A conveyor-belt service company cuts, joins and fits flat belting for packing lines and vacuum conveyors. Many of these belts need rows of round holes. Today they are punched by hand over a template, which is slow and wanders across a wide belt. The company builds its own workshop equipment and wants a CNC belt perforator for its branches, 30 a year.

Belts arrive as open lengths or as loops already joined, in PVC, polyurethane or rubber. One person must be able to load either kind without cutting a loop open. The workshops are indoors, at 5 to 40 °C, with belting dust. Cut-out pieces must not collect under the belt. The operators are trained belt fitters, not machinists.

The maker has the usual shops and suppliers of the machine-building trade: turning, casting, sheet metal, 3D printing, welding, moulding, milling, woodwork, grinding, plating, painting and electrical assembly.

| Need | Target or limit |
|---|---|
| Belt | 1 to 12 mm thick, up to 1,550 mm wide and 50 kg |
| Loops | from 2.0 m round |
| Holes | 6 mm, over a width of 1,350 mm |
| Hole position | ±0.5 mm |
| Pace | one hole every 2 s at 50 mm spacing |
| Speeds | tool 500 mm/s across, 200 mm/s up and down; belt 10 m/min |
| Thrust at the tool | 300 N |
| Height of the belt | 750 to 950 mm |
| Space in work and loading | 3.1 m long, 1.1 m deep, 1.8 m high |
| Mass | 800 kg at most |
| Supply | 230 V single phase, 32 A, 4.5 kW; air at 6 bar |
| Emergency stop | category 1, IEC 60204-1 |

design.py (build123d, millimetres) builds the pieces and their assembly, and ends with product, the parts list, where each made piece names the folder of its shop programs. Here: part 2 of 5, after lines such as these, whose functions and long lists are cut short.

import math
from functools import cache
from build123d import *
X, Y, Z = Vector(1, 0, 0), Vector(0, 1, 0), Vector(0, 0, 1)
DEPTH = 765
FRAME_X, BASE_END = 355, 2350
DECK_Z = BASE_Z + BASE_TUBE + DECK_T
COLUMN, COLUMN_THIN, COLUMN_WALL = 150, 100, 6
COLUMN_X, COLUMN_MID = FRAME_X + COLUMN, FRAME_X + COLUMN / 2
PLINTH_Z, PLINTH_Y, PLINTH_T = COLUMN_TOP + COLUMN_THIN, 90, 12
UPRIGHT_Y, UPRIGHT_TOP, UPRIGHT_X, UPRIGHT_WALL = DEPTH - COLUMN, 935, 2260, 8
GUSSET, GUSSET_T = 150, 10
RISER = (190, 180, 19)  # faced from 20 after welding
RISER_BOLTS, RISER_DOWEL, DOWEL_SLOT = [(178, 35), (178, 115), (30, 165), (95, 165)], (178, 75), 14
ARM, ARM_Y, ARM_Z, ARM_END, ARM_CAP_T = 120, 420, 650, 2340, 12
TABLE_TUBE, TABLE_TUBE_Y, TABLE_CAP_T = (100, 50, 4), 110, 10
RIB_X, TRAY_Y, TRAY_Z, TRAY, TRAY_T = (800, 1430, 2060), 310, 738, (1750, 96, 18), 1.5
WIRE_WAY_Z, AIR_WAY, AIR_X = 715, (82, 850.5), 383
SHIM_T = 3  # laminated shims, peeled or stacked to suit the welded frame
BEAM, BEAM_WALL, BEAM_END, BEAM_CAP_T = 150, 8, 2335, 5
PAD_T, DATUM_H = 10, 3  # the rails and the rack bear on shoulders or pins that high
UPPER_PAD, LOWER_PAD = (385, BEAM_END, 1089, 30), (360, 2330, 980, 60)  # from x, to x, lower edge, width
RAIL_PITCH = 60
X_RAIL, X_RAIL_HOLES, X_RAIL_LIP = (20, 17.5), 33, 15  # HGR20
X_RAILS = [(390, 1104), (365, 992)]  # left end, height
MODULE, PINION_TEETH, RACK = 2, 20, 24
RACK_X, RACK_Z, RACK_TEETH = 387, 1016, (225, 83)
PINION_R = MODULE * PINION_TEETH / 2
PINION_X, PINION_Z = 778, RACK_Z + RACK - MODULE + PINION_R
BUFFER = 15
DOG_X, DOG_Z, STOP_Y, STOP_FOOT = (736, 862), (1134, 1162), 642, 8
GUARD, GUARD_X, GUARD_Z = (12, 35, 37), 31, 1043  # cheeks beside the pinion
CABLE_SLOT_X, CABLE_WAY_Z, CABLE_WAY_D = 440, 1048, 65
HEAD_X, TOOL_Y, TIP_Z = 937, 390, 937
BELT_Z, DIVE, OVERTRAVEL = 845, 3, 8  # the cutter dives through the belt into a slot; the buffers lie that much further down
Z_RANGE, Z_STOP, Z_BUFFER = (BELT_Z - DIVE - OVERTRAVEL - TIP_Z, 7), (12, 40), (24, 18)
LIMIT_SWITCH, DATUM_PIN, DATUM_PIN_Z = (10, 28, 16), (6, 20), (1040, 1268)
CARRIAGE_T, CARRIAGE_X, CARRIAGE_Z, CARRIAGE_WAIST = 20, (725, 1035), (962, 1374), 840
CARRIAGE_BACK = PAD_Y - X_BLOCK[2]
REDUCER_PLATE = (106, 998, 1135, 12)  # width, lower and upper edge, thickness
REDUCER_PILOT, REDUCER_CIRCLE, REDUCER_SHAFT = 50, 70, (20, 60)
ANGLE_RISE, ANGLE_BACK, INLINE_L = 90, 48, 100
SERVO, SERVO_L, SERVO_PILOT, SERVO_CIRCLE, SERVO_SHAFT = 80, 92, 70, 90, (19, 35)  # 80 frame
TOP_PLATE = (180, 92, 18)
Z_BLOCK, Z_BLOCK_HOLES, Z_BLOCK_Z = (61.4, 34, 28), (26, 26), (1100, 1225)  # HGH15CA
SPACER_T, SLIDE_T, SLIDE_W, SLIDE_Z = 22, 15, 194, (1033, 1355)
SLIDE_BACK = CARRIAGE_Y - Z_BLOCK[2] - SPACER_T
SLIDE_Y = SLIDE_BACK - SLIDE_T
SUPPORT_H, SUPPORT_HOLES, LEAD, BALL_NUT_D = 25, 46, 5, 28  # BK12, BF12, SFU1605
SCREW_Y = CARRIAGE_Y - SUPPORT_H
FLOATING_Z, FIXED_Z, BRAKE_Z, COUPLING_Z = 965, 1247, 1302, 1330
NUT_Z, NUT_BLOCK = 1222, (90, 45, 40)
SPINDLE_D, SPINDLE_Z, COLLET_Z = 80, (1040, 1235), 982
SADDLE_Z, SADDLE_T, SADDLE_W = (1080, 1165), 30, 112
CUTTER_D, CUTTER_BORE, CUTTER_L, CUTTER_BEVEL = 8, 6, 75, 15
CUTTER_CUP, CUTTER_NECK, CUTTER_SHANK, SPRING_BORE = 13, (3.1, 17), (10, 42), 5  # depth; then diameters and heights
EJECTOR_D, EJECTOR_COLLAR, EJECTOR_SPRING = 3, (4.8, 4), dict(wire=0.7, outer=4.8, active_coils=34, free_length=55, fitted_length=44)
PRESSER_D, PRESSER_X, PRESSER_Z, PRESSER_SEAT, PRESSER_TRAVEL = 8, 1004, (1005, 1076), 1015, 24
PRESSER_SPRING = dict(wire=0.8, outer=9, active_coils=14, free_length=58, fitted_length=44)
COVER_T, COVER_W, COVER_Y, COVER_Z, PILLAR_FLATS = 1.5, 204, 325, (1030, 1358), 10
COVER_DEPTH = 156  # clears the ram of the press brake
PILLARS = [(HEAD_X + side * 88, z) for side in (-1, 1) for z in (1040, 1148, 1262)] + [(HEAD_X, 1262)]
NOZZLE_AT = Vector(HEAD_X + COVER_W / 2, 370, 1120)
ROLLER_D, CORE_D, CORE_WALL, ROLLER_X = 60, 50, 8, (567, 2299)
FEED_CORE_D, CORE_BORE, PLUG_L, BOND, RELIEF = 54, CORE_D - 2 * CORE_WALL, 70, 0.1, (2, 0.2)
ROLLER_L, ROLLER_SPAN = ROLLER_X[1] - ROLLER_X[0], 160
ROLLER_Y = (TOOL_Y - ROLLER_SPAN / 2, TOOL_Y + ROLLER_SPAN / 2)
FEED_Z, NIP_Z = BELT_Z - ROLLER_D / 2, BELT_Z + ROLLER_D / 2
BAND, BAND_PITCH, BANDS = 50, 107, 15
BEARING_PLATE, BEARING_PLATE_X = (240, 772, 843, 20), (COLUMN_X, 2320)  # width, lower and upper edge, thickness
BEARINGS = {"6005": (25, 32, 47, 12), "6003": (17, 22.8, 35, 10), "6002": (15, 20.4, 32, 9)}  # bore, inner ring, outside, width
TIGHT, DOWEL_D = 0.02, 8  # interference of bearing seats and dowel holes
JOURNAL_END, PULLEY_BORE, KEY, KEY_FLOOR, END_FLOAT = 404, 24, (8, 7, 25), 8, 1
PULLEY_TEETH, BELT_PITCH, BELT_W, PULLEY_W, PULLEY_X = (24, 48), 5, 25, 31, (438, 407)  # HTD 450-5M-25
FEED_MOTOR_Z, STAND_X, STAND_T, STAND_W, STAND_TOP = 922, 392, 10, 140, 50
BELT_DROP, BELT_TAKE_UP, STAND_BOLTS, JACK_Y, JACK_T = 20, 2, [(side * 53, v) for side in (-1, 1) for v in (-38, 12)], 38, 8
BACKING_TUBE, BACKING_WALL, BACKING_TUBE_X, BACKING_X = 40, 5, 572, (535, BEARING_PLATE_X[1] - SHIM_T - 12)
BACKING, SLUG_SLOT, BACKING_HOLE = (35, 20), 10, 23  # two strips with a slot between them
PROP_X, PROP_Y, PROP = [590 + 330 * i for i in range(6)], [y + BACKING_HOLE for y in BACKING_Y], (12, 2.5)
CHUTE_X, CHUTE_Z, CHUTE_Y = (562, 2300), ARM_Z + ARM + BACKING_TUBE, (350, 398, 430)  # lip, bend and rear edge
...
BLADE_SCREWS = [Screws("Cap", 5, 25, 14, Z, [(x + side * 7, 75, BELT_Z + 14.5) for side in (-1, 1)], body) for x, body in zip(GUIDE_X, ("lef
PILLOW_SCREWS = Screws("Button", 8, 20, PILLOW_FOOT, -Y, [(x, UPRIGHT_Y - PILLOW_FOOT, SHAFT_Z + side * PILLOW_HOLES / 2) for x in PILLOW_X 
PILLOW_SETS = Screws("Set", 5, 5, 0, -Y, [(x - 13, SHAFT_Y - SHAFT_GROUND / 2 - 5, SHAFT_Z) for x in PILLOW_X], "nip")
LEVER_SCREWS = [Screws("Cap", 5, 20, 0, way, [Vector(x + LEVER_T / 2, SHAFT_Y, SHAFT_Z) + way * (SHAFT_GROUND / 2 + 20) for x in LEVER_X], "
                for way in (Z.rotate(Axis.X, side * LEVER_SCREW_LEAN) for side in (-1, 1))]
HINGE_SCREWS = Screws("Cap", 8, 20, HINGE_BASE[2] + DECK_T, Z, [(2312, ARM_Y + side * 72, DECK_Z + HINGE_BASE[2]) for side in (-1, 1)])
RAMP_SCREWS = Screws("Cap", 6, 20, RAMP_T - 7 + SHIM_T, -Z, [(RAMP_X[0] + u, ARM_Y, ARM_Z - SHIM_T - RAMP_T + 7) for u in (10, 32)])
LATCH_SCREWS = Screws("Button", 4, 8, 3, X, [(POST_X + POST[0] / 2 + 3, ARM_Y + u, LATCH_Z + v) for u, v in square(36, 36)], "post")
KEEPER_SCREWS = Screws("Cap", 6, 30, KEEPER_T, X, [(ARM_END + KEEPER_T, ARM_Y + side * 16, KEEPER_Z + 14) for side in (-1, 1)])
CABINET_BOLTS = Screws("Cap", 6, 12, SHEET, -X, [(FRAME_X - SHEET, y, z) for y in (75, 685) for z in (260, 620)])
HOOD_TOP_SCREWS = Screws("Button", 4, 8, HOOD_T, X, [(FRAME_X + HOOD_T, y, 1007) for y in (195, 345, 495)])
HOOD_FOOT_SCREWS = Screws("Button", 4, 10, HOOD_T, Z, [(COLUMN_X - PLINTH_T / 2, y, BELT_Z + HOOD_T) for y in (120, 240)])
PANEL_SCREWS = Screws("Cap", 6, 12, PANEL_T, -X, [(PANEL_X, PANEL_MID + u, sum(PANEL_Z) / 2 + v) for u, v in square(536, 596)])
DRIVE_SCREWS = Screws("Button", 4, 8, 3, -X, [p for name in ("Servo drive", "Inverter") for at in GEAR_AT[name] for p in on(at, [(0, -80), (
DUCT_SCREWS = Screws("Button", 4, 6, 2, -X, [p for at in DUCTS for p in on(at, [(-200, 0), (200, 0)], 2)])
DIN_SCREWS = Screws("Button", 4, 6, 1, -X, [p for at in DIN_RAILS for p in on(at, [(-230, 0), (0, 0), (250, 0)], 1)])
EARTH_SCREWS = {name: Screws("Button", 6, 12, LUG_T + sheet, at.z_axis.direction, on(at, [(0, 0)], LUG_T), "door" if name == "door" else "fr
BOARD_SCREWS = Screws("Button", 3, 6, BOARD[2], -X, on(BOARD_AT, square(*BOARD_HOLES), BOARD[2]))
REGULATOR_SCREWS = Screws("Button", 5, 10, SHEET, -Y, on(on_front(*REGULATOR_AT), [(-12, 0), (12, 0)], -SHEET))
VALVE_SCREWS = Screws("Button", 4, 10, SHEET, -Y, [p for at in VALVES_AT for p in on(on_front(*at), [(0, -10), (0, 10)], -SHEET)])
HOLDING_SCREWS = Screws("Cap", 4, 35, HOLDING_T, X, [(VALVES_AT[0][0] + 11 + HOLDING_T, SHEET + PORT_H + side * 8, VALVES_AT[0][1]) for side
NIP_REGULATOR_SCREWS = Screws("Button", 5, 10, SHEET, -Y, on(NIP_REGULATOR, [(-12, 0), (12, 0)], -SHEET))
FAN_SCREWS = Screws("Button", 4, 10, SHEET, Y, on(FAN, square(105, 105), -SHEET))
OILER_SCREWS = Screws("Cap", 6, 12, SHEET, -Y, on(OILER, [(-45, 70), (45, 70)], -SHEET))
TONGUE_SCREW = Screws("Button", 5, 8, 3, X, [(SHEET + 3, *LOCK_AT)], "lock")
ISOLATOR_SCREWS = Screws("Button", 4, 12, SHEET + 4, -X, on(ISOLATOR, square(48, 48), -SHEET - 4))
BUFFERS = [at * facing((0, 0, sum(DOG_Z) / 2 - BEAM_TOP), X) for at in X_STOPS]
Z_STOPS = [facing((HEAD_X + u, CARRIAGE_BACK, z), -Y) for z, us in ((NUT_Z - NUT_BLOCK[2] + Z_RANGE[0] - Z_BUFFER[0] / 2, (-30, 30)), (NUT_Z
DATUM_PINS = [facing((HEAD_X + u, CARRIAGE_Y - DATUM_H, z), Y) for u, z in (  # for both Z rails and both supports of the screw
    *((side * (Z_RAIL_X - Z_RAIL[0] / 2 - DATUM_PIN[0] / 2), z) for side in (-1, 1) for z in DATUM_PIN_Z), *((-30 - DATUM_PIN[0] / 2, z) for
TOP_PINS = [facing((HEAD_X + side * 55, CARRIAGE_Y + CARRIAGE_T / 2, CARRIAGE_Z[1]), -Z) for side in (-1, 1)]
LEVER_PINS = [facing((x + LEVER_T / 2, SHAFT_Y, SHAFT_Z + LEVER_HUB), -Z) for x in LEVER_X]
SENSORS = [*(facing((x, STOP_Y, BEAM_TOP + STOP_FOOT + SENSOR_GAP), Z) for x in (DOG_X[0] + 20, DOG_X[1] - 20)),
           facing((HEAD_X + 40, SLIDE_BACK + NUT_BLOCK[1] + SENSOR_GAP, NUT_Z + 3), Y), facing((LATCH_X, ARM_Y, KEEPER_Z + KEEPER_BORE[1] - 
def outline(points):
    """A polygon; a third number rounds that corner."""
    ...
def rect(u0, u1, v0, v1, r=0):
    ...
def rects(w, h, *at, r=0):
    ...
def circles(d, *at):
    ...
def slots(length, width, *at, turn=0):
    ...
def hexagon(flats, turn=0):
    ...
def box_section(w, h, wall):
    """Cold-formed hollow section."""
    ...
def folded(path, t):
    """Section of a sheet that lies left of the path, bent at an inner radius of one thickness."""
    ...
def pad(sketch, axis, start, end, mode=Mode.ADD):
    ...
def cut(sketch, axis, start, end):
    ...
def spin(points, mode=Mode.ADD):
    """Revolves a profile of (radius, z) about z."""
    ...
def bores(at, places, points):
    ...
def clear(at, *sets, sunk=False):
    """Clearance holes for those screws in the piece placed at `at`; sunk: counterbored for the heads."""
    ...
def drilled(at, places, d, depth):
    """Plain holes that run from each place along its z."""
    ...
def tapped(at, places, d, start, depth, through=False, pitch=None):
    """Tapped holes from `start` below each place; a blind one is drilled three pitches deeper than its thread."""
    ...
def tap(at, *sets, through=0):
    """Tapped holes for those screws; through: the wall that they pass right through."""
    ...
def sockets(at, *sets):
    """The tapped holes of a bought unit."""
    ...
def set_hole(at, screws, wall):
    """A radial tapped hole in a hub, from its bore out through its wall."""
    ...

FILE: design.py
def make_rib():  # ties the table tube to the arm and carries the tray
    span = ARM_Y - ARM / 2 - TABLE_TUBE_Y - TABLE_TUBE[0] / 2
    top, step = PLINTH_Z + 30 - TRAY_Z, span - TRAY[1] - 6
    with BuildPart() as part:
        pad(outline([(0, 6), (span, -43), (span, 0), (step, 0, 3), (step, 10), (30, 22, 10), (30, top), (0, top)]), "x", -GUSSET_T / 2, GUSSET_T / 2)
    return part.part


def make_plinth_end():
    with BuildPart() as part:
        pad(rect(0, COLUMN - PLINTH_T, 0, BELT_Z - PLINTH_Z), "y", 0, PLINTH_T)
    return part.part


def make_plinth_side():
    at = AT["Plinth side"]
    with BuildPart() as part:
        pad(rect(0, UPRIGHT_Y - PLINTH_Y, 0, BELT_Z - PLINTH_Z), "x", 0, PLINTH_T)
        cut(circles(36, *[(y - PLINTH_Y, FEED_Z - PLINTH_Z) for y in ROLLER_Y]), "x", 0, PLINTH_T)
        tap(at, BEARING_PLATE_SCREWS[0], through=PLINTH_T)
        tap(at, HOOD_FOOT_SCREWS)
    return part.part


def make_motor_stand():  # its window lets the reducer drop while the belts go on
    foot, half, window = PLINTH_Z - FEED_MOTOR_Z, STAND_W / 2, SERVO + 4
    with BuildPart() as part:
        pad(outline([(-34, foot), (34, foot), (34, -80, 8), (half, -62, 8), (half, STAND_TOP), (-half, STAND_TOP), (-half, -62, 8), (-34, -80, 8)]), "x", 0, STAND_T)
        cut(slots(window + BELT_DROP + BELT_TAKE_UP, window, (0, (BELT_TAKE_UP - BELT_DROP) / 2), turn=90), "x", 0, STAND_T)
        tap(AT["Motor stand"], PLATE_SCREWS, through=STAND_T)
    return part.part


def make_jack_bar():
    with BuildPart() as part:
        pad(rect(-STAND_T, STAND_T + 2, -STAND_W / 2, STAND_W / 2), "z", 0, JACK_T)
        clear(AT["Jack bar"], JACK_SCREWS)
    return part.part


def make_motor_plate():  # slides on the stand; each jack screw draws up the side of one belt
    with BuildPart() as part:
        pad(rect(-STAND_W / 2, STAND_W / 2, -52, STAND_TOP - 2 * BELT_TAKE_UP, 4), "x", 0, STAND_T)
        cut(circles(REDUCER_PILOT), "x", 0, STAND_T)
        cut(slots(10 + BELT_DROP + BELT_TAKE_UP, 10, *[(u, v + (BELT_DROP - BELT_TAKE_UP) / 2) for u, v in STAND_BOLTS], turn=90), "x", 0, STAND_T)
        clear(AT["Motor plate"], STAND_SCREWS)
        tap(AT["Motor plate"], JACK_SCREWS)
    return part.part


def make_cylinder_lug():
    reach = CYLINDER_Y - DEPTH
    with BuildPart() as part:
        pad(outline([(-reach, -30), (18, -18, 8), (18, 18, 8), (-reach, 18)]), "x", -LEVER_T, 0)
        cut(circles(10), "x", -LEVER_T, 0)  # M10
    return part.part


# ================================================================ beam
def make_beam():
    at = AT["Beam"]
    with BuildPart() as part:
        pad(box_section(BEAM, BEAM, BEAM_WALL), "x", 0, BEAM_END - BEAM_CAP_T - FRAME_X)
        cut(circles(CABLE_WAY_D, (CABLE_SLOT_X - FRAME_X, X_CHAIN_AT.Y - at.position.Y)), "z", 0, BEAM)  # cable way
        tap(at, X_STOP_SCREWS, CHAIN_SCREWS[0], through=BEAM_WALL)
    return part.part


def make_beam_cap():
    with BuildPart() as part:
        pad(rects(BEAM, BEAM, r=1.5 * BEAM_WALL), "x", 0, BEAM_CAP_T)
    return part.part


def beam_foot(at, side, socket):
    length, depth, t = RISER
    with BuildPart() as part:
        pad(rect(0, side * length, 0, depth, 3), "z", 0, t)
        tap(at, BEAM_BOLTS, through=t)
        tap(at, PILLOW_SCREWS)
        cut(socket, "z", 0, t)
    return part.part


def make_left_beam_foot():
    return beam_foot(AT["Left beam foot"], 1, circles(DOWEL_D + TIGHT, RISER_DOWEL))


def make_right_beam_foot():  # its dowel only sets the beam square, and is free along it
    return beam_foot(AT["Right beam foot"], -1, slots(DOWEL_SLOT, DOWEL_D + TIGHT, (-RISER_DOWEL[0], RISER_DOWEL[1])))


# The upper rail rests on its shoulder; the lower rail and the rack bear on either side of theirs
SHOULDERS = [(UPPER_PAD[2], X_RAILS[0][1] - X_RAIL[0] / 2), (X_RAILS[1][1] + X_RAIL[0] / 2, RACK_Z)]


def rail_pad(at, sizes, shoulder):
    with BuildPart() as part:
        pad(rect(0, PAD_T, 0, sizes[3]), "x", 0, sizes[1] - sizes[0])
        pad(rect(-DATUM_H, 0, *(z - sizes[2] for z in shoulder)), "x", 0, sizes[1] - sizes[0])
        tap(at, X_RAIL_SCREWS, RACK_SCREWS, through=PAD_T)
    return part.part


def make_upper_pad():
    return rail_pad(AT["Upper pad"], UPPER_PAD, SHOULDERS[0])


def make_lower_pad():
    return rail_pad(AT["Lower pad"], LOWER_PAD, SHOULDERS[1])


def make_x_stop():  # its foot is the target of the end switch
    with BuildPart() as part:
        pad(outline([(-20, 0), (50, 0), (50, STOP_FOOT), (0, STOP_FOOT, 6.5), (0, 43), (-20, 43)]), "y", -12, 12)
        clear(X_STOPS[0], X_STOP_SCREWS)
        tapped(X_STOPS[0], BUFFERS[:1], 6, 0, 21, True)
    return part.part


# ================================================================ carriage and head
def make_carriage_plate():
    at = AT["Carriage plate"]
    left, right, waist = (x - HEAD_X for x in (*CARRIAGE_X, CARRIAGE_WAIST))
    shoulder, top = DOG_Z[1] - CARRIAGE_Z[0], CARRIAGE_Z[1] - CARRIAGE_Z[0]
    with BuildPart() as part:
        pad(outline([(left, 0, 3), (right, 0, 3), (right, top, 3), (waist, top, 3), (waist, shoulder, 10), (left, shoulder, 3)]), "y", 0, CARRIAGE_T)
        cut(circles(48, (PINION_X - HEAD_X, PINION_Z - CARRIAGE_Z[0])), "y", 0, CARRIAGE_T)  # the pinion goes in through it
        clear(at, X_BLOCK_SCREWS, DOG_SCREWS, GUARD_SCREWS, BRAKE_BRACKET_SCREWS, sunk=True)
        tap(at, MESH_SCREWS, Z_RAIL_SCREWS, FIXED_SCREWS, FLOATING_SCREWS, CARRIAGE_BRACKET_SCREWS, JUNCTION_SCREWS, DISTRIBUTOR_SCREWS, LIMIT_SCREWS, through=CARRIAGE_T)
        tap(at, TOP_SCREWS)
        drilled(at, Z_STOPS, Z_STOP[0] - TIGHT, CARRIAGE_T + 1)
        drilled(at, DATUM_PINS, DATUM_PIN[0] - TIGHT, CARRIAGE_T + DATUM_H + 1)
        drilled(at, TOP_PINS, DATUM_PIN[0] - TIGHT, DATUM_PIN[1] / 2 + 4)
        cut(circles(9, (LIMIT_WAY[0] - HEAD_X, LIMIT_WAY[1] - CARRIAGE_Z[0])), "y", 0, CARRIAGE_T)  # lead of the limit switch
        tapped(at, SENSORS[2:3], 12, -30, 30, True)  # M12 x 1
    return part.part


def make_reducer_plate():
    width, low, high, t = REDUCER_PLATE
    with BuildPart() as part:
        pad(rect(-width / 2, width / 2, low - PINION_Z, high - PINION_Z, 6), "y", 0, t)
        cut(circles(REDUCER_PILOT), "y", 0, t)
        cut(slots(10, 7, *[(p.position.X - PINION_X, p.position.Z - PINION_Z) for p in MESH_SCREWS.places], turn=90), "y", 0, t)  # sets the mesh
        clear(AT["Reducer plate"], ANGLE_SCREWS, sunk=True)
    return part.part


def make_stop_dog():
    at = AT["Stop dog"]
    with BuildPart() as part:
        pad(rect(0, DOG_X[1] - DOG_X[0], 0, STOP_Y + 13 - CARRIAGE_BACK, 2), "z", 0, DOG_Z[1] - DOG_Z[0])
        tap(at, DOG_SCREWS)
        tapped(at, SENSORS[:2], 12, -40, 45, True)  # M12 x 1
    return part.part


def make_pinion_guard():
    with BuildPart() as part:
        pad(rect(-GUARD[0] / 2, GUARD[0] / 2, 0, GUARD[1]), "z", 0, GUARD[2])
        tap(Pos(PINION_X - GUARD_X, CARRIAGE_BACK, GUARD_Z), GUARD_SCREWS)
    return part.part


def make_top_plate():
    width, depth, t = TOP_PLATE
    back = CARRIAGE_BACK - SCREW_Y
    with BuildPart() as part:
        pad(rect(-width / 2, width / 2, back - depth, back, 4), "z", 0, t)
        cut(circles(SERVO_PILOT), "z", 0, t)  # pilot of an 80 frame servo
        clear(AT["Top plate"], TOP_SCREWS)
        drilled(AT["Top plate"], [at * Pos(0, 0, -t) for at in TOP_PINS], DATUM_PIN[0] + TIGHT, t + 1)
        tap(AT["Top plate"], SERVO_SCREWS[1], through=t)
    return part.part


def make_brake_bracket():
    with BuildPart() as part:
        pad(outline([(-32, SUPPORT_H), (-32, -22, 8), (32, -22, 8), (32, SUPPORT_H)]), "z", -12, 0)
        cut(circles(14), "z", -12, 0)
        tap(AT["Brake bracket"], BRAKE_SCREWS, through=12)
        tap(AT["Brake bracket"], BRAKE_BRACKET_SCREWS)
    return part.part


def make_nut_block():  # takes an SFU1605 nut
    width, depth, height = NUT_BLOCK
    front = SLIDE_BACK - SCREW_Y
    with BuildPart() as part:
        pad(rect(-width / 2, width / 2, front, front + depth, 2), "z", -height, 0)
        cut(circles(BALL_NUT_D), "z", -height, 0)
        tap(AT["Nut block"], NUT_SCREWS, NUT_BLOCK_SCREWS)
    return part.part


def make_block_spacer():
    span = Z_BLOCK_Z[1] - Z_BLOCK_Z[0]
    with BuildPart() as part:
        pad(rects(Z_BLOCK[1], span + 44, r=3), "y", 0, SPACER_T)
        cut(circles(CLEARANCE[4], *[(u, v + side * span / 2) for side in (-1, 1) for u, v in square(*Z_BLOCK_HOLES)]), "y", 0, SPACER_T)
    return part.part


def make_slide_plate():
    at = AT["Slide plate"]
    with BuildPart() as part:
        pad(rect(-SLIDE_W / 2, SLIDE_W / 2, 0, SLIDE_Z[1] - SLIDE_Z[0], 3), "y", 0, SLIDE_T)
        clear(at, Z_BLOCK_SCREWS, NUT_BLOCK_SCREWS, SADDLE_SCREWS, PRESSER_SCREWS, PILLAR_SCREWS, sunk=True)
        tap(at, SLIDE_BRACKET_SCREWS, through=SLIDE_T)
    return part.part


def make_spindle_saddle():
    with BuildPart() as part:
        pad(rect(-SADDLE_W / 2, SADDLE_W / 2, 1, SLIDE_Y - TOOL_Y), "z", -SADDLE_T / 2, SADDLE_T / 2)
        cut(circles(SPINDLE_D), "z", -SADDLE_T, SADDLE_T)
        tap(SADDLES[0], SADDLE_SCREWS, CLAMP_SCREWS)
    return part.part


def make_spindle_cap():
    half = SADDLE_W / 2
    with BuildPart() as part:
        pad(outline([(-half, -1), (-half, -25), (-42, -25, 6.5), (-30, -52, 12), (30, -52, 12), (42, -25, 6.5), (half, -25), (half, -1)]), "z", -SADDLE_T / 2, SADDLE_T / 2)
        cut(circles(SPINDLE_D), "z", -SADDLE_T, SADDLE_T)
        clear(SADDLES[0], CLAMP_SCREWS)
    return part.part


def make_cutter():
    """Hollow drill, a closed tube: each slug pushes the ejector up into it, and is pushed out again below the belt. Its inside is."""
    r, bore, (neck, seat), (shank, step) = CUTTER_D / 2, CUTTER_BORE / 2, CUTTER_NECK, CUTTER_SHANK
    bevel = (r - bore - 0.1) / math.tan(math.radians(CUTTER_BEVEL))
    with BuildPart() as part:
        spin([(bore, 0), (bore + 0.1, 0), (r, bevel), (r, step), (shank / 2, step + 3), (shank / 2, CUTTER_L - 0.5), (shank / 2 - 0.5, CUTTER_L), (SPRING_BORE / 2, CUTTER_L),
              (SPRING_BORE / 2, seat), (neck / 2, seat), (neck / 2, CUTTER_CUP), (bore, CUTTER_CUP)])
        cut(circles(CUTTER_PLUG.d), "z", CUTTER_L - CUTTER_PLUG.length - 2, CUTTER_L)  # M6
    return part.part


def make_ejector():  # flush with the cutting edge; it guides the spring and stops on the plug
    with BuildPart() as part:
        pad(circles(EJECTOR_D), "z", 0, CUTTER_L - CUTTER_PLUG.length - CUTTER_CUP)
    return part.part


def make_ejector_collar():  # bonded on with retaining compound
    return pipe(EJECTOR_COLLAR[0], (EJECTOR_COLLAR[0] - CUTTER_NECK[0]) / 2, EJECTOR_COLLAR[1])


def coil(spring):
    return pipe(spring["outer"], spring["wire"], spring["fitted_length"])


def make_ejector_spring():
    return coil(EJECTOR_SPRING)


def make_presser_guide():
    at, height, seat = AT["Presser guide"], PRESSER_Z[1] - PRESSER_Z[0], PRESSER_SEAT - PRESSER_Z[0]
    back = SLIDE_Y - TOOL_Y
    with BuildPart() as part:
        pad(outline([(-10, 0), (10, 0), (10, 29, 6.5), (back, 29), (back, height), (-10, height)]), "x", -10, 10)
        cut(circles(PRESSER_D), "z", 0, seat)
        cut(circles(10.2), "z", seat, height)
        cut(circles(12), "z", height - PRESSER_PLUG.length - 5, height)  # M12
        tap(at, PRESSER_SCREWS)
    return part.part


def make_presser_rod():
    r, seat = PRESSER_D / 2 - 0.03, PRESSER_SEAT - TIP_Z - 1
    tip = PRESSER_Z[1] - PRESSER_PLUG.length - PRESSER_TRAVEL - TIP_Z - 1
    with BuildPart() as part:
        spin([(0, 0), (2.4, 0), (3, 0.6), (3, 7), (2.2, 7), (2.2, 9), (r, 9), (r, seat), (4.9, seat), (4.9, seat + 5), (3, seat + 5), (3, tip), (0, tip)])  # M6 below
    return part.part


def make_presser_foot():
    with BuildPart() as part:
        spin([(3, 0), (11, 0), (12, 1), (12, 6), (6, 10), (3, 10)])  # M6
    return part.part


def make_presser_spring():
    return coil(PRESSER_SPRING)


def make_cover_pillar():
    with BuildPart() as part:
        pad(hexagon(PILLAR_FLATS, 90), "y", COVER_T, SLIDE_Y - COVER_Y)
        tap(Pos(PILLARS[0][0], COVER_Y, PILLARS[0][1]), COVER_SCREWS, PILLAR_SCREWS)
    return part.part


def make_head_cover():
    half, back = COVER_W / 2, COVER_DEPTH
    with BuildPart() as part:
        pad(folded([(-half, back), (-half, 0), (half, 0), (half, back)], COVER_T), "z", 0, COVER_Z[1] - COVER_Z[0])
        cut(rect(back - 27, back + 20, 150, 200, 10), "x", 0, half)  # way for the spindle's cable and the air tube
        cut(circles(12.5, (NOZZLE_AT.Y - COVER_Y, NOZZLE_AT.Z - COVER_Z[0])), "x", 0, half)
        clear(AT["Head cover"], COVER_SCREWS)
    return part.part


def make_carriage_bracket():  # carries the ends of both chains
    at = AT["Carriage bracket"]
    with BuildPart() as part:
        pad(folded([(X_CHAIN_AT.Y + 38 - CARRIAGE_BACK, 0), (0, 0), (0, -69)], BRACKET_T), "x", 8, 103)
        pad(rect(100, Z_CHAIN_AT.X + 37 - HEAD_X, -69, -16), "y", 0, BRACKET_T)
        clear(at, CARRIAGE_BRACKET_SCREWS, *CHAIN_SCREWS[1:3])
    return part.part


def make_slide_bracket():
    with BuildPart() as part:
        pad(outline([(-38, -95, 4), (50, -95, 4), (50, 68, 4), (-80, 68, 4), (-80, 11, 4), (-38, 11, 4)]), "y", 0, BRACKET_T)
        clear(AT["Slide bracket"], SLIDE_BRACKET_SCREWS, CHAIN_SCREWS[3])
    return part.part


# ================================================================ rollers and nip
def pipe(d, wall, length):
    with BuildPart() as part:
        spin([(d / 2 - wall, 0), (d / 2, 0), (d / 2, length), (d / 2 - wall, length)])
    return part.part


def make_roller_tube():
    return pipe(CORE_D, CORE_WALL, ROLLER_L)


def make_feed_tube():  # bare and blasted under its cover
    return pipe(FEED_CORE_D, (FEED_CORE_D - CORE_BORE) / 2, ROLLER_L)


def tread(core, length):
    """Bonded on its core, then ground true on the roller's own journals; both feed rollers to one diameter within 0.02."""
    # A roller coverer does that grinding, since the shop's grinder takes only metal; the shop cuts the tube at its finished size
    return pipe(ROLLER_D, (ROLLER_D - core) / 2 - BOND, length)

def make_roller_cover():
    return tread(FEED_CORE_D, ROLLER_L)


# At 1 bar each pair of rollers is pressed with 300 N and bows 0.75 apart. The bands are ground with that crown, so that all of them bear;
# they are drawn straight, as they lie under load
def make_band():
    return tread(CORE_D, BAND)


def make_end_band():
    return tread(CORE_D, ROLLER_L - BANDS * BAND_PITCH)


def journal_profile(bearing, shoulder, end=None):
    """Plug, collar, shoulder and bearing seat (js6), and on to `end` a seat for the pulley; z = 0 is the tube's end. The seats are ground after welding."""
    plug, seat, past = CORE_BORE / 2 - 0.1, BEARINGS[bearing][0] / 2, shoulder + BEARINGS[bearing][3] + 2
    tip = [(seat, past), (PULLEY_BORE / 2, past + 1), (PULLEY_BORE / 2, end - 1), (PULLEY_BORE / 2 - 1, end), (0, end)] if end else [(seat, past), (seat - 1, past + 1), (0, past + 1)]
    return [(0, -PLUG_L), (plug - 1, -PLUG_L), (plug, 1 - PLUG_L), (plug, 0), (CORE_D / 2 - 2, 0), (CORE_D / 2 - 2, 4), (seat + 2.5, 4), (seat + 2.5, shoulder),
            (seat - RELIEF[1], shoulder), (seat - RELIEF[1], shoulder + RELIEF[0]), (seat, shoulder + RELIEF[0]), *tip]


def make_drive_journal():
    with BuildPart() as part:
        spin(journal_profile("6005", ROLLER_X[0] - BEARING_PLATE_X[0] - BEARINGS["6005"][3], ROLLER_X[0] - JOURNAL_END))
        cut(slots(KEY[2], KEY[0], *[(0, ROLLER_X[0] - x - PULLEY_W / 2) for x in PULLEY_X], turn=90), "x", KEY_FLOOR, KEY_FLOOR + KEY[1])  # DIN 6885, 8 x 7
    return part.part


def make_tail_journal():  # its shoulder stands off the bearing, whose plate is shimmed to suit
    with BuildPart() as part:
        spin(journal_profile("6005", BEARING_PLATE_X[1] - ROLLER_X[1] - END_FLOAT))
    return part.part


def make_nip_journal():
    with BuildPart() as part:
        spin(journal_profile("6003", ROLLER_X[0] - ROCKER_X[0]))
    return part.part


def make_bearing_plate():
    width, low, high, t = BEARING_PLATE
    seats = [(side * ROLLER_SPAN / 2, 0) for side in (-1, 1)]
    with BuildPart() as part:
        pad(rect(-width / 2, width / 2, low - FEED_Z, high - FEED_Z, 10), "x", 0, t)
        cut(circles(BEARINGS["6005"][2] - TIGHT, *seats), "x", 0, BEARINGS["6005"][3])  # 6005, N7
        cut(circles(41, *seats), "x", 0, t)
        clear(BEARING_PLATES[0], BEARING_PLATE_SCREWS[0])
    return part.part


def make_rocker():
    length, height, t = ROCKER
    seats = [(side * ROLLER_SPAN / 2, 0) for side in (-1, 1)]
    with BuildPart() as part:
        pad(rects(length, height, r=5), "x", -t, 0)
        cut(circles(BEARINGS["6003"][2] - TIGHT, *seats), "x", -BEARINGS["6003"][3], 0)  # 6003, N7
        cut(circles(30, *seats), "x", -t, 0)
        cut(circles(10), "x", -t, 0)  # M10
        cut(circles(DOWEL_D - TIGHT, (TILT_PIN, 0)), "x", -t, 0)
    return part.part


def make_nip_lever():
    (y0, z0), (y1, z1), hub = (TOOL_Y - SHAFT_Y, NIP_Z - SHAFT_Z), (CYLINDER_Y - SHAFT_Y, CYLINDER_Z[1] - SHAFT_Z), LEVER_HUB
    with BuildPart() as part:
        pad(outline([(y0 - 20, z0 - 20, 12), (y0 + 50, z0 - 20, 30), (0, -hub - 4, 30), (y1 + 16, z1 - 16, 12), (y1 + 16, z1 + 16, 12),
                     (hub + 2, 8, 8), (hub - 6, hub, 8), (6 - hub, hub, 20), LEVER_DIP, (y0 - 20, z0 + 18, 12)]), "x", 0, LEVER_T)
        cut(circles(SHAFT_D), "x", 0, LEVER_T)
        cut(circles(SHOULDER[0], (y0, z0)), "x", 0, LEVER_T)
        cut(circles(TILT_HOLE, (y0 + TILT_PIN, z0 + TILT_OFFSET)), "x", 0, LEVER_T)
        cut(circles(10, (y1, z1)), "x", 0, LEVER_T)  # M10
        drilled(LEVERS[0], LEVER_PINS[:1], DOWEL_D - TIGHT, 3 * hub)
        for screws in LEVER_SCREWS:
            set_hole(LEVERS[0], screws, screws.length - 1)
    return part.part


def make_nip_shaft():
    with BuildPart() as part:
        pad(circles(SHAFT_GROUND), "x", 0, SHAFT_X[1] - SHAFT_X[0])
        drilled(AT["Nip shaft"], LEVER_PINS, DOWEL_D - TIGHT, 2 * LEVER_HUB)
    return part.part


def make_backing_strip():  # shimmed level with the feed rollers at each of its six props
    with BuildPart() as part:
        pad(rect(0, BACKING[0], 0, BACKING[1]), "x", 0, BACKING_X[1] - BACKING_X[0] - 1)
        clear(AT["Backing strip"], BACKING_SCREWS[0], sunk=True)
    return part.part


def make_backing_pillar():
    return pipe(*PROP, PROP_TOP - PROP_FOOT[0])


def make_backing_spacer():
    return pipe(*PROP, PROP_TOP - PROP_FOOT[1])


def make_slug_chute():  # falls at 45 degrees from under the slot into the tray
    lip, _, back = (y - CHUTE_Y[1] for y in CHUTE_Y)
    with BuildPart() as part:
        pad(folded([(lip, lip), (0, 0), (back, 0)], TRAY_T), "x", 0, CHUTE_X[1] - CHUTE_X[0])
        slope = Plane((0, 0, 0), x_dir=X, z_dir=(0, -1, 1))
        middle = (PROP_Y[0] - CHUTE_Y[1]) * math.sqrt(2) + TRAY_T / 2
        extrude(slope * slots(21, PROP[0] + 1, *[(x - CHUTE_X[0], middle) for x in PROP_X], turn=90), amount=TRAY_T, mode=Mode.SUBTRACT)  # for the pillars
        clear(AT["Slug chute"], BACKING_SCREWS[1])
    return part.part


def make_slug_tray():
    length, width, height = TRAY
    with BuildPart() as part:
        pad(folded([(-width / 2, height), (-width / 2, 0), (width / 2, 0), (width / 2, height)], TRAY_T), "x", 2 * TRAY_T, length - 2 * TRAY_T)
        pad(folded([(0, height), (0, 0), (length, 0), (length, height)], TRAY_T), "y", 2.5 * TRAY_T - width / 2, width / 2 - 2.5 * TRAY_T)
    return part.part


# ================================================================ table
def table_section():
    """Outline and hollows of the T-slot profile; its top is at 0."""
    half, height = TABLE[0] / 2, TABLE[1]
    slot = [(-4, 0), (-4, -3), (-8, -3), (-8, -9), (8, -9), (8, -3), (4, -3), (4, 0)]
    rim = [(-half, -height), (-half, 0)] + [(y + u, v) for y in TABLE_SLOTS for u, v in slot] + [(half, 0), (half, -height)]
    cell = [(-9, -3), (9, -3), (9, -12), (15, -12), (15, 3 - height), (-15, 3 - height), (-15, -12), (-9, -12)]
    edge = [(11, -3), (17, -3), (17, 3 - height), (5, 3 - height), (5, -12), (11, -12)]
    return rim, [[(y + 20 + u, v) for u, v in cell] for y in TABLE_SLOTS[:-1]] + [[(side * (TABLE_SLOTS[-1] + u), v) for u, v in edge] for side in (-1, 1)]


TABLE_L = TABLE_X[1] - SHIM_T - COLUMN_X - 3


def make_table():
    rim, hollows = table_section()
    with BuildPart() as part:
        pad(outline(rim), "x", 0, TABLE_L)
        for hollow in hollows:
            cut(outline(hollow), "x", 0, TABLE_L)
        tap(AT["Table"], TABLE_SCREWS)
    return part.part


def make_left_side_plate():
    with BuildPart() as part:
        pad(outline([(SIDE_FRONT, 0, 4), (SIDE_FRONT, -70, 20), (5, -200, 4), (60, -200, 4), (60, 0, 4)]), "x", 0, SIDE_T)
        clear(AT["Left side plate"], LEFT_SIDE_SCREWS, STUB_SCREWS[0], BAR_SCREWS[0])
    return part.part


def make_right_side_plate():
    back = TABLE_Y + TABLE[0] / 2
    with BuildPart() as part:
        pad(outline([(SIDE_FRONT, 0, 4), (SIDE_FRONT, -80, 4), (back, -80, 4), (back, -8, 4), (70, 0)]), "x", 0, SIDE_T)
        clear(AT["Right side plate"], RIGHT_SIDE_SCREWS, STUB_SCREWS[1], BAR_SCREWS[1])
    return part.part


STUB_SHOULDER, CUP_LIP, CUP_BORE, CUP_TIGHT = 4, 2, 26, 0.015
FRONT_L = TABLE_X[1] - TABLE_X[0] - 2 * (STUB_SHOULDER + CUP_LIP)


def make_front_roller():
    return pipe(FRONT_D, FRONT_WALL, FRONT_L)


def make_roller_cup():  # 6002, N7; bonded into the tube with retaining compound
    _, _, outside, width = BEARINGS["6002"]
    plug, seat = FRONT_D / 2 - FRONT_WALL - 0.1, (outside - CUP_TIGHT) / 2
    with BuildPart() as part:
        spin([(seat, 0), (FRONT_D / 2, 0), (FRONT_D / 2, CUP_LIP), (plug, CUP_LIP), (plug, 23), (plug - 1, 26), (CUP_BORE / 2, 26), (CUP_BORE / 2, width), (seat, width)])
    return part.part


def make_roller_stub():
    bore, _, _, width = BEARINGS["6002"]
    end = STUB_SHOULDER + width + 3
    with BuildPart() as part:
        spin([(4, 0), (10, 0), (10, STUB_SHOULDER), (bore / 2, STUB_SHOULDER), (bore / 2, end - 1), (bore / 2 - 1, end), (4, end)])  # M8
    return part.part


def make_guide_bar():
    with BuildPart() as part:
        pad(circles(BAR_D), "x", 0, TABLE_X[1] - TABLE_X[0])
        tap(AT["Guide bar"], *BAR_SCREWS)
    return part.part


def make_guide_block():
    step, front = BELT_Z + 0.5 - BAR_Z, BLADE_Y[0] - 7 - BAR_Y
    with BuildPart() as part:
        pad(outline([(-17, -16, 3), (38, -16, 3), (38, step), (front, step, 6.5), (front, 28, 2), (-17, 28, 2)]), "x", -GUIDE_W / 2, GUIDE_W / 2)
        cut(circles(BAR_D + 0.05), "x", -GUIDE_W, GUIDE_W)
        cut(circles(8), "z", 0, 30)  # M8
        tap(GUIDES[0], BLADE_SCREWS[0])
    return part.part


def make_guide_blade():  # a blunt fence for the belt's edge
    start, end, step = BLADE_Y[0] - BAR_Y, BLADE_Y[1] - BAR_Y, BELT_Z + 0.5 - BAR_Z
    with BuildPart() as part:
        pad(rect(-GUIDE_W / 2, GUIDE_W / 2, start, end, 5), "z", step, step + 20)
        clear(GUIDES[0], BLADE_SCREWS[0], sunk=True)
    return part.part


# ================================================================ post
def make_post():
    with BuildPart() as part:
        pad(box_section(*POST), "z", POST_Z[0] - POST_PIN_Z, POST_Z[1] - POST_PIN_Z)
        cut(circles(SLEEVE[0] + 0.2), "y", -POST[1], POST[1])
        tap(AT["Post"], LATCH_SCREWS, through=POST[2])
    return part.part


def make_post_cap():  # a fork for the track roller
    bore, outside, width = TRACK_ROLLER
    with BuildPart() as part:
        pad(rects(*POST[:2], r=1.5 * POST[2]), "z", 0, POST_CAP_T)
        cut(rect(-POST[0], TRACK_X - POST_X + outside / 2 + 3, -width / 2 - 0.5, width / 2 + 0.5, 2), "z", 0, POST_CAP_T)
        cut(circles(bore - TIGHT, (TRACK_X - POST_X, TRACK_Z - POST_Z[1])), "y", -POST[1], POST[1])
    return part.part


def make_post_pad():  # the folded post rests on it
    with BuildPart() as part:
        pad(rect(-POST_PAD[1] / 2, POST_PAD[1] / 2, 0, POST_PAD[2], 3), "x", 0, POST_PAD[0])
    return part.part


def make_post_sleeve():
    return pipe(SLEEVE[0], (SLEEVE[0] - SLEEVE[1]) / 2, SLEEVE[2])


def make_hinge_base():
    with BuildPart() as part:
        pad(rects(*HINGE_BASE[:2], r=4), "z", 0, HINGE_BASE[2])
        clear(AT["Hinge base"], HINGE_SCREWS)
    return part.part


def hinge_ear(bore):
    foot = DECK_Z + HINGE_BASE[2] - POST_PIN_Z
    with BuildPart() as part:
        pad(outline([(-21, foot), (21, foot), (16, 16, 13), (-16, 16, 13)]), "y", -EAR_T / 2, EAR_T / 2)
        cut(circles(bore), "y", -EAR_T, EAR_T)
    return part.part


def make_hinge_ear():
    return hinge_ear(POST_PIN_D)


def make_front_hinge_ear():
    return hinge_ear(PIN_HEAD[0])


PIN_GRIP, PIN_THREAD = SLEEVE[2] + 2 * FRICTION_WASHER[1] + EAR_T, (-3, 0, 19)  # the thread's relief, start and end, from the rear ear's outer face


def make_post_pin():
    """Its head slides in the front ear, so that nut and disc spring squeeze both friction washers with 2 kN: 10 N m, which holds the post at any angle.."""
    r, head, back = POST_PIN_D / 2 - 0.03, PIN_HEAD[0] / 2 - 0.03, -1 - EAR_T - PIN_HEAD[1]
    relief, start, end = (PIN_GRIP + z for z in PIN_THREAD)
    with BuildPart() as part:
        spin([(0, back), (head - 1, back), (head, back + 1), (head, 0), (r, 0), (r, relief), (4.7, relief), (4.7, start), (6, start), (6, end - 1), (5, end), (0, end)])  # M12
        cut(circles(4.5, (0, back + PIN_HEAD[1] / 2)), "y", -head, head)  # for a tommy bar
    return part.part


def make_keeper():
    back, (width, corner) = ARM_END - LATCH_X, KEEPER_WINDOW
    with BuildPart() as part:
        pad(rect(back, back + KEEPER_T, -25, 25, 2), "z", 0, KEEPER_H)
        cut(rect(-width / 2, width / 2, KEEPER_SILL, KEEPER_BORE[1], corner), "x", back, back + KEEPER_T)  # keeps the steel out of the switch's field
        cut(circles(KEEPER_BORE[0]), "z", 0, KEEPER_SILL)  # room round the bolt for the welded frame's tolerance
        cut(circles(12), "z", KEEPER_BORE[1], KEEPER_H)  # M12 x 1 for the switch that sees the bolt shot home
        clear(AT["Keeper"], KEEPER_SCREWS)
    return part.part


# ================================================================ sheet metal
def make_drive_hood():
    top = HOOD[2][1] - BELT_Z
    with BuildPart() as part:
        pad(folded([(y, z - BELT_Z) for y, z in HOOD[::-1]], HOOD_T), "x", 2 * HOOD_T, HOOD_X - FRAME_X)
        pad(folded([(0, top + 18), (0, top - HOOD_T), (20, top - HOOD_T)], HOOD_T), "y", HOOD[2][0] + 10, HOOD[3][0] - 10)
        cut(rects(14, 24, (AIR_X - FRAME_X, 0), r=4), "y", HOOD[-1][0] - HOOD_T, HOOD[-1][0] + HOOD_T)  # passes the air tube
        clear(AT["Drive hood"], HOOD_TOP_SCREWS)
    return part.part


def make_hood_side():
    with BuildPart() as part:
        pad(folded([(0, 20), (0, 0), (COLUMN_X - HOOD_X, 0)], HOOD_T), "y", HOOD[0][0], HOOD[-1][0])
        pad(outline([(y, z - BELT_Z, 2 * HOOD_T * (0 < i < 4)) for i, (y, z) in enumerate(HOOD)]), "x", 0, HOOD_T)
        cut(rects(16, 26, (COLUMN_X - HOOD_X, TOOL_Y), r=3), "z", 0, HOOD_T)  # passes the rocker's screw
        clear(AT["Hood side"], HOOD_FOOT_SCREWS)
    return part.part


def make_cabinet_front():
    at, height, knee = AT["Cabinet front"], CABINET_Z[1] - CABINET_Z[0], KNEE - CABINET_Z[0]
    with BuildPart() as part:
        pad(folded([(DEPTH, height), (DESK, height), (0, knee), (0, 0)], SHEET), "x", 0, FRAME_X)
        desk = Plane(at.inverse() * DESK_FACE)
        extrude(desk * rects(SCREEN[0] - 16, SCREEN[1] - 16, SCREEN_AT, r=2), amount=-SHEET, mode=Mode.SUBTRACT)
        extrude(desk * circles(22.5, *[(x, BUTTON_UP) for x in BUTTON_X]), amount=-SHEET, mode=Mode.SUBTRACT)  # 22 mm pushbuttons
        cut(circles(20.5, (INLET_X[0], INLET_Z - CABINET_Z[0])), "y", 0, SHEET)  # M20 gland
        cut(circles(16.5, *[(x, INLET_Z - CABINET_Z[0]) for x in INLET_X[1:]]), "y", 0, SHEET)
        clear(at, REGULATOR_SCREWS, VALVE_SCREWS)
    return part.part


def cabinet_wall():
    """The inside of the cabinet's front sheet."""
    height, knee, mitre = CABINET_Z[1] - CABINET_Z[0], KNEE - CABINET_Z[0], SHEET * math.tan(math.radians(22.5))
    return outline([(SHEET, 0), (DEPTH - SHEET, 0), (DEPTH - SHEET, height - SHEET), (DESK + mitre, height - SHEET, SHEET), (SHEET, knee - mitre, SHEET)])


def make_cabinet_left_wall():
    z0 = CABINET_Z[0]
    with BuildPart() as part:
        pad(cabinet_wall(), "x", 0, SHEET)
        cut(rect(DOOR_Y[0] + 15, DOOR_Y[1] - 15, DOOR_Z[0] + 15 - z0, DOOR_Z[1] - 15 - z0, 6), "x", 0, SHEET)
        cut(circles(14, (ISOLATOR_AT[0], ISOLATOR_AT[1] - z0)), "x", 0, SHEET)
        clear(AT["Cabinet left wall"], ISOLATOR_SCREWS)
    return part.part


def make_cabinet_right_wall():
    z0 = CABINET_Z[0]
    with BuildPart() as part:
        pad(cabinet_wall(), "x", 0, SHEET)
        cut(rects(120, 90 + BELT_DROP, (TOOL_Y, FEED_MOTOR_Z - BELT_DROP / 2 - z0), r=8), "x", 0, SHEET)  # for the feed reducer
        cut(circles(CABLE_WAY_D, (X_CHAIN_AT.Y, CABLE_WAY_Z - z0)), "x", 0, SHEET)  # into the beam
        cut(circles(20, (ARM_Y, WIRE_WAY_Z - z0)), "x", 0, SHEET)  # into the arm
        cut(circles(14, (AIR_WAY[0], AIR_WAY[1] - z0)), "x", 0, SHEET)  # air tube
        cut(circles(CLINCH_D, *[(p.position.Y, p.position.Z - z0) for p in HOOD_TOP_SCREWS.places]), "x", 0, SHEET)
        clear(AT["Cabinet right wall"], CABINET_BOLTS, EARTH_SCREWS["frame"])
    return part.part


def make_cabinet_back():
    z0 = CABINET_Z[0]
    grille = [(v, 2 * math.sqrt(57 ** 2 - v ** 2)) for v in range(-45, 46, 10)]
    with BuildPart() as part:
        pad(rect(0, FRAME_X, 0, CABINET_Z[1] - z0 - SHEET), "y", 0, SHEET)
        for v, length in grille:
            cut(slots(round(length), 6, (FAN_AT[0], FAN_AT[1] + v - z0)), "y", 0, SHEET)
        cut(circles(40, (BACK_WAY[0], BACK_WAY[1] - z0)), "y", 0, SHEET)
        clear(AT["Cabinet back"], FAN_SCREWS, OILER_SCREWS, NIP_REGULATOR_SCREWS)
    return part.part


def make_cabinet_floor():
    with BuildPart() as part:
        pad(rect(SHEET, FRAME_X - SHEET, SHEET, DEPTH - SHEET), "z", 0, SHEET)
    return part.part


def make_door():
    width, height, bend = DOOR_Y[1] - DOOR_Y[0], DOOR_Z[1] - DOOR_Z[0], 2 * DOOR_T
    with BuildPart() as part:
        pad(folded([(DOOR, width), (0, width), (0, 0), (DOOR, 0)], DOOR_T), "z", bend, height - bend)
        pad(folded([(DOOR, height), (0, height), (0, 0), (DOOR, 0)], DOOR_T), "y", bend, width - bend)
        cut(circles(19.5, (LOCK_AT[0] - DOOR_Y[0], LOCK_AT[1] - DOOR_Z[0])), "x", 0, DOOR_T)
        cut(slots(110, 6, *[(width / 2 + u, 60 + 14 * i) for u in (-65, 65) for i in range(7)]), "x", 0, DOOR_T)  # air inlet
    return part.part


def make_backplate():
    at = AT["Backplate"]
    with BuildPart() as part:
        pad(rect(0, PANEL_Y[1] - PANEL_Y[0], 0, PANEL_Z[1] - PANEL_Z[0] + 5, 4), "x", 0, PANEL_T)
        clear(at, PANEL_SCREWS, EARTH_SCREWS["backplate"])
        tap(at, DRIVE_SCREWS, DUCT_SCREWS, DIN_SCREWS, through=PANEL_T)
        cut(circles(STANDOFF_D, *[(p.Y - PANEL_Y[0], p.Z - PANEL_Z[0]) for p in on(BOARD_AT, square(*BOARD_HOLES))]), "x", 0, PANEL_T)  # clinch standoffs
    return part.part


def make_interface_board():
    with BuildPart() as part:
        pad(rects(*BOARD[:2]), "z", 0, BOARD[2])
        cut(circles(3.2, *square(*BOARD_HOLES)), "z", 0, BOARD[2])
    return part.part


# ================================================================ bought parts, to their catalogue sizes
@cache
def screw(piece):
    kind, _, size = piece.split()
    d, length = map(int, size[1:].split("x"))
    shank = [(0, -length), (d / 2 - min(0.6, 0.12 * d), -length), (d / 2, min(0.6, 0.12 * d) - length), (d / 2, 0)]
    with BuildPart() as part:
        if kind == "Cap":
            r = CAP_HEAD[d] / 2
            spin(shank + [(r, 0), (r, 0.9 * d), (r - 0.09 * d, d), (0, d)])
            cut(hexagon(SOCKET[d]), "z", 0.45 * d, d)
        elif kind == "Button":
            r, h = BUTTON_HEAD[d] / 2, 0.55 * d
            spin(shank + [(r, 0), (r, 0.15 * h), (0.8 * r, 0.7 * h, r / 2), (0.45 * r, h), (0, h)])
            cut(hexagon(0.62 * d), "z", 0.35 * h, h)
        elif kind == "Countersunk":
            r = SUNK_HEAD * d / 2
            spin(shank[:-1] + [(d / 2, d / 2 - r), (r, 0), (0, 0)])
            cut(hexagon(0.6 * d), "z", -0.4 * d, 0)
        else:
            spin(shank + [(0, 0)])
            cut(hexagon(d / 2), "z", -0.5 * min(d, length), 0)
    return part.part


def screws(piece):
    return [place * screw(piece) for s in Screws.sets if s.piece == piece for place in s.places]


def nut(d, flats, height):
    with BuildPart() as part:
        pad(hexagon(flats), "z", 0, height)
        spin([(d / 2, 0), (flats / 2, 0), (0.58 * flats, 0.062 * flats), (0.58 * flats, height - 0.062 * flats), (flats / 2, height), (d / 2, height)], Mode.INTERSECT)
    return part.part


def make_lock_nut():  # M5, with a nylon insert
    with BuildPart() as part:
        add(nut(5, 8, 4.7))
        spin([(2.5, 4.7), (3.75, 4.7), (3.2, 6.2), (2.5, 6.2)])
    return part.part


def make_clinch_nut():  # M4
    with BuildPart() as part:
        spin([(2, -0.9), (CLINCH_D / 2, -0.9), (CLINCH_D / 2, 0), (3.95, 0), (3.95, 2), (2, 2)])
    return part.part


def make_post_nut():  # M12, with a nylon insert
    with BuildPart() as part:
        add(nut(12, 18, 10.8))
        spin([(6, 10.8), (8.45, 10.8), (7.2, 14.4), (6, 14.4)])
    return part.part


def dowel(d, length):
    with BuildPart() as part:
        spin([(0, 0), (0.4 * d, 0), (d / 2, 0.1 * d), (d / 2, length - 0.1 * d), (0.4 * d, length), (0, length)])
    return part.part


def washer(bore, outside, t):
    return pipe(outside, (outside - bore) / 2, t)


def make_disc_spring():
    outside, bore, t, height = DISC_SPRING
    with BuildPart() as part:
        spin([(outside / 2, 0), (outside / 2, t), (bore / 2, height), (bore / 2, height - t)])
    return part.part


def make_track_roller():
    _, outside, width = TRACK_ROLLER
    with BuildPart() as part:
        spin([(7.53, 0.5), (outside / 2, 0.5, 0.5), (outside / 2, width - 0.5, 0.5), (7.53, width - 0.5)])
    return part.part


def make_shoulder_screw():
    """Origin under the head."""
    d, length = SHOULDER
    with BuildPart() as part:
        spin([(0, -length - 14), (4.4, -length - 14), (5, -length - 13.4), (5, -length), (d / 2 - 0.025, -length), (d / 2 - 0.025, 0), (9, 0), (9, 8), (8, 9), (0, 9)])
        cut(hexagon(6), "z", 4, 9)
    return part.part


def make_key():
    with BuildPart() as part:
        pad(slots(KEY[2], KEY[0], turn=90), "x", KEY_FLOOR, KEY_FLOOR + KEY[1])
    return part.part


def inner_ring(name):
    bore, ring, _, width = BEARINGS[name]
    return pipe(ring, (ring - bore) / 2, width)

def outer_ring(name):
    _, ring, outside, width = BEARINGS[name]
    r, seal, land = outside / 2, ring / 2 + 0.05, (outside + ring) / 4 + 1
    with BuildPart() as part:
        spin([(seal, 0.3), (land, 0.3), (land, 0), (r, 0), (r, width), (land, width), (land, width - 0.3), (seal, width - 0.3)])
    return part.part


def make_levelling_foot():
    with BuildPart() as part:
        spin([(0, 0), (38, 0), (38, 9), (36, 14, 4), (13, 24), (11, 32), (8, 32), (8, 134), (7, 135), (0, 135)])  # M16
    return part.part


def make_buffer():
    with BuildPart() as part:
        spin([(0, -12), (3, -12), (3, 0), (BUFFER / 2, 0), (BUFFER / 2, BUFFER, 1), (0, BUFFER)])
    return part.part


def make_proximity_switch():
    with BuildPart() as part:
        spin([(0, 0), (5.2, 0), (6, 0.8), (6, 44), (5, 44), (5, 50), (0, 50)])
    return part.part


def make_limit_switch():  # looks sideways at the nut block
    w, length, h = LIMIT_SWITCH
    with BuildPart() as part:
        pad(rect(-w / 2, w / 2, -length, 0, 1), "z", 0, h)
        clear(LIMIT_AT, LIMIT_SCREWS)
    return part.part


def rail_section(width, height, gap=0.0):
    half = [(width / 2 + gap, 0), (width / 2 + gap, 0.28 * height), (0.37 * width + gap, 0.42 * height), (0.37 * width + gap, 0.6 * height),
            (width / 2 + gap, 0.74 * height), (width / 2 + gap, height - 1), (width / 2 - 1 + gap, height + gap)]
    return outline(half + [(-u, v) for u, v in half[::-1]])


def guide_rail(section, holes, lip, screws):
    spots = [(lip + RAIL_PITCH * i, 0) for i in range(holes)]
    with BuildPart() as part:
        pad(rail_section(*section), "x", 0, 2 * lip + RAIL_PITCH * (holes - 1))
        cut(circles(CLEARANCE[screws.d], *spots), "z", 0, screws.grip)
        cut(circles(CAP_HEAD[screws.d] + 1, *spots), "z", screws.grip, section[1])
    return part.part


def guide_block(section, sizes, at, screws):
    length, width, height = sizes
    with BuildPart() as part:
        pad(rect(-width / 2, width / 2, 4.6, height), "x", -0.33 * length, 0.33 * length)
        pad(rect(0.5 - width / 2, width / 2 - 0.5, 4.6, height - 0.8, 2), "x", -length / 2, length / 2)  # end caps with wipers
        cut(rail_section(*section, 0.03), "x", -length, length)
        sockets(at, screws)
    return part.part


def rack(at, teeth):
    pitch, lean = math.pi * MODULE, math.tan(math.radians(20))
    root, foot, tip = RACK - 2.25 * MODULE, pitch / 4 - 0.05 + 1.25 * MODULE * lean, pitch / 4 - 0.05 - MODULE * lean
    edge = [((i + 0.5) * pitch + u, v) for i in range(teeth) for u, v in ((-foot, root), (-tip, RACK), (tip, RACK), (foot, root))]
    with BuildPart() as part:
        pad(outline([(0, 0), (0, root), *edge, (teeth * pitch, root), (teeth * pitch, 0)]), "y", -RACK, 0)
        clear(at, RACK_SCREWS, sunk=True)
    return part.part


def keyed(d, start, end, mode=Mode.ADD):
    """A shaft or a bore with its parallel key along +x (DIN 6885)."""
    width, top = (8, d / 2 + 3) if d > 22 else (6, d / 2 + 2.5)
    pad(circles(d), "z", start, end, mode)
    if mode == Mode.ADD:
        pad(rect(0, top, -width / 2, width / 2), "z", end - 28, end - 2)
    else:
        cut(rect(0, top + 0.3, -width / 2, width / 2), "z", start, end)


def make_pinion():
    base, root, end = PINION_R * math.cos(math.radians(20)), PINION_R - 1.25 * MODULE, REDUCER_SHAFT[1]
    involute = lambda r: math.sqrt((r / base) ** 2 - 1) - math.acos(base / r)
    half = lambda r: math.pi / 2 / PINION_TEETH - 0.003 + involute(PINION_R) - involute(r)
    flank = [(r * math.cos(half(r)), r * math.sin(half(r))) for r in (base + (PINION_R + MODULE - base) * k / 4 for k in range(5))]
    with BuildPart() as part:
        with BuildSketch() as tooth:
            with BuildLine():
                Spline(*flank)
                Line(flank[0], (root - 1, flank[0][1]))
                mirror(about=Plane.XZ)
                Line(flank[-1], (flank[-1][0], -flank[-1][1]))
                Line((root - 1, flank[0][1]), (root - 1, -flank[0][1]))
            make_face()
        with BuildSketch(Plane.XY.offset(end - 20)) as wheel:
            Circle(root)
            with PolarLocations(0, PINION_TEETH):
                add(tooth.sketch_local)
        extrude(wheel.sketch, amount=20)
        pad(circles(32), "z", end - 34, end - 20)
        keyed(REDUCER_SHAFT[0], 0, end, Mode.SUBTRACT)
        set_hole(PINION_SHAFT, PINION_SET, 6)
    return part.part


def servo_section(start, end, corner):
    pad(outline([(u * SERVO / 2, v * SERVO / 2, corner) for u, v in ((-1, -1), (1, -1), (1, 1), (-1, 1))]), "z", start, end)
    cut(rects(30, 30, *square(SERVO, SERVO), r=5), "z", start, min(end, -8))


def make_servo_motor():
    """Origin on the flange, the shaft along +z."""
    with BuildPart() as part:
        servo_section(18 - SERVO_L, 0, 5)
        pad(circles(SERVO_PILOT), "z", 0, 3)
        cut(circles(CLEARANCE[6], *bolt_circle(SERVO_CIRCLE)), "z", -8, 0)
        cut(circles(25.1), "z", -SERVO_L, 3)
        cut(circles(42), "z", -66, -14)
    return part.part


def make_servo_encoder():
    with BuildPart() as part:
        servo_section(-SERVO_L, 18 - SERVO_L, 5)
        pad(rects(18, 16, (-13, SERVO / 2 + 8), (13, SERVO / 2 + 8), r=2), "z", 2 - SERVO_L, 18 - SERVO_L)  # power and encoder plugs
    return part.part


def make_servo_rotor():
    with BuildPart() as part:
        pad(circles(25), "z", 19 - SERVO_L, 2)
        pad(circles(41), "z", -65.9, -14.1)
        keyed(SERVO_SHAFT[0], 0, SERVO_SHAFT[1])
    return part.part


def motor_seat(at, depth):
    """Pilot recess and input bore of a reducer; `at` is the motor's flange."""
    bores(Location(), [at], [(0, -1), (SERVO_PILOT / 2, -1), (SERVO_PILOT / 2, 3.5), (16.05, 3.5), (16.05, depth), (0, depth)])


def make_angle_reducer():
    """Origin on the output flange, the shaft along +z, the motor above."""
    half, front = SERVO / 2, -ANGLE_BACK - SERVO / 2
    with BuildPart() as part:
        pad(outline([(-half, 0), (-half, front + 30), (-10, front, 6), (ANGLE_RISE, front), (ANGLE_RISE, front + SERVO), (half, front + SERVO), (half, 0)]), "x", -half, half)
        fillet(part.edges().filter_by(Axis.Y).group_by(Axis.Z)[0], 5)
        pad(circles(REDUCER_PILOT), "z", 0, 3)
        cut(circles(25.1), "z", -66, 3)
        motor_seat(ANGLE_REDUCER.inverse() * SERVOS[0], ANGLE_RISE - 8)
        sockets(ANGLE_REDUCER, ANGLE_SCREWS, SERVO_SCREWS[0])
    return part.part


def make_feed_reducer():
    with BuildPart() as part:
        pad(circles(SERVO), "z", 25 - INLINE_L, 0)
        pad(rects(SERVO, SERVO, r=5), "z", -INLINE_L, 25 - INLINE_L)
        pad(circles(REDUCER_PILOT), "z", 0, 3)
        cut(circles(25.1), "z", -INLINE_L, 3)
        motor_seat(Pos(0, 0, -INLINE_L), 50)
        sockets(FEED_REDUCER, STAND_SCREWS, SERVO_SCREWS[2])
    return part.part


def reducer_output(inside):
    with BuildPart() as part:
        pad(circles(25), "z", -inside, 2)
        keyed(REDUCER_SHAFT[0], 0, REDUCER_SHAFT[1])
    return part.part


def reducer_input(length):
    with BuildPart() as part:
        pad(circles(32), "z", 4, length)
        keyed(SERVO_SHAFT[0], 0, SERVO_SHAFT[1] + 1, Mode.SUBTRACT)
        cut(rect(-17, 0, -0.75, 0.75), "z", 4, 22)  # slit of its clamp hub
    return part.part


def make_ball_screw():
    steps = [(5, FLOATING_Z, FLOATING_Z + 20), (8, FLOATING_Z + 20, FIXED_Z), (6, FIXED_Z, FIXED_Z + 39), (5, FIXED_Z + 39, COUPLING_Z + 22)]
    with BuildPart() as part:
        spin([(0, 0)] + [(r, z - FLOATING_Z) for r, *ends in steps for z in ends] + [(0, steps[-1][2] - FLOATING_Z)])
    return part.part
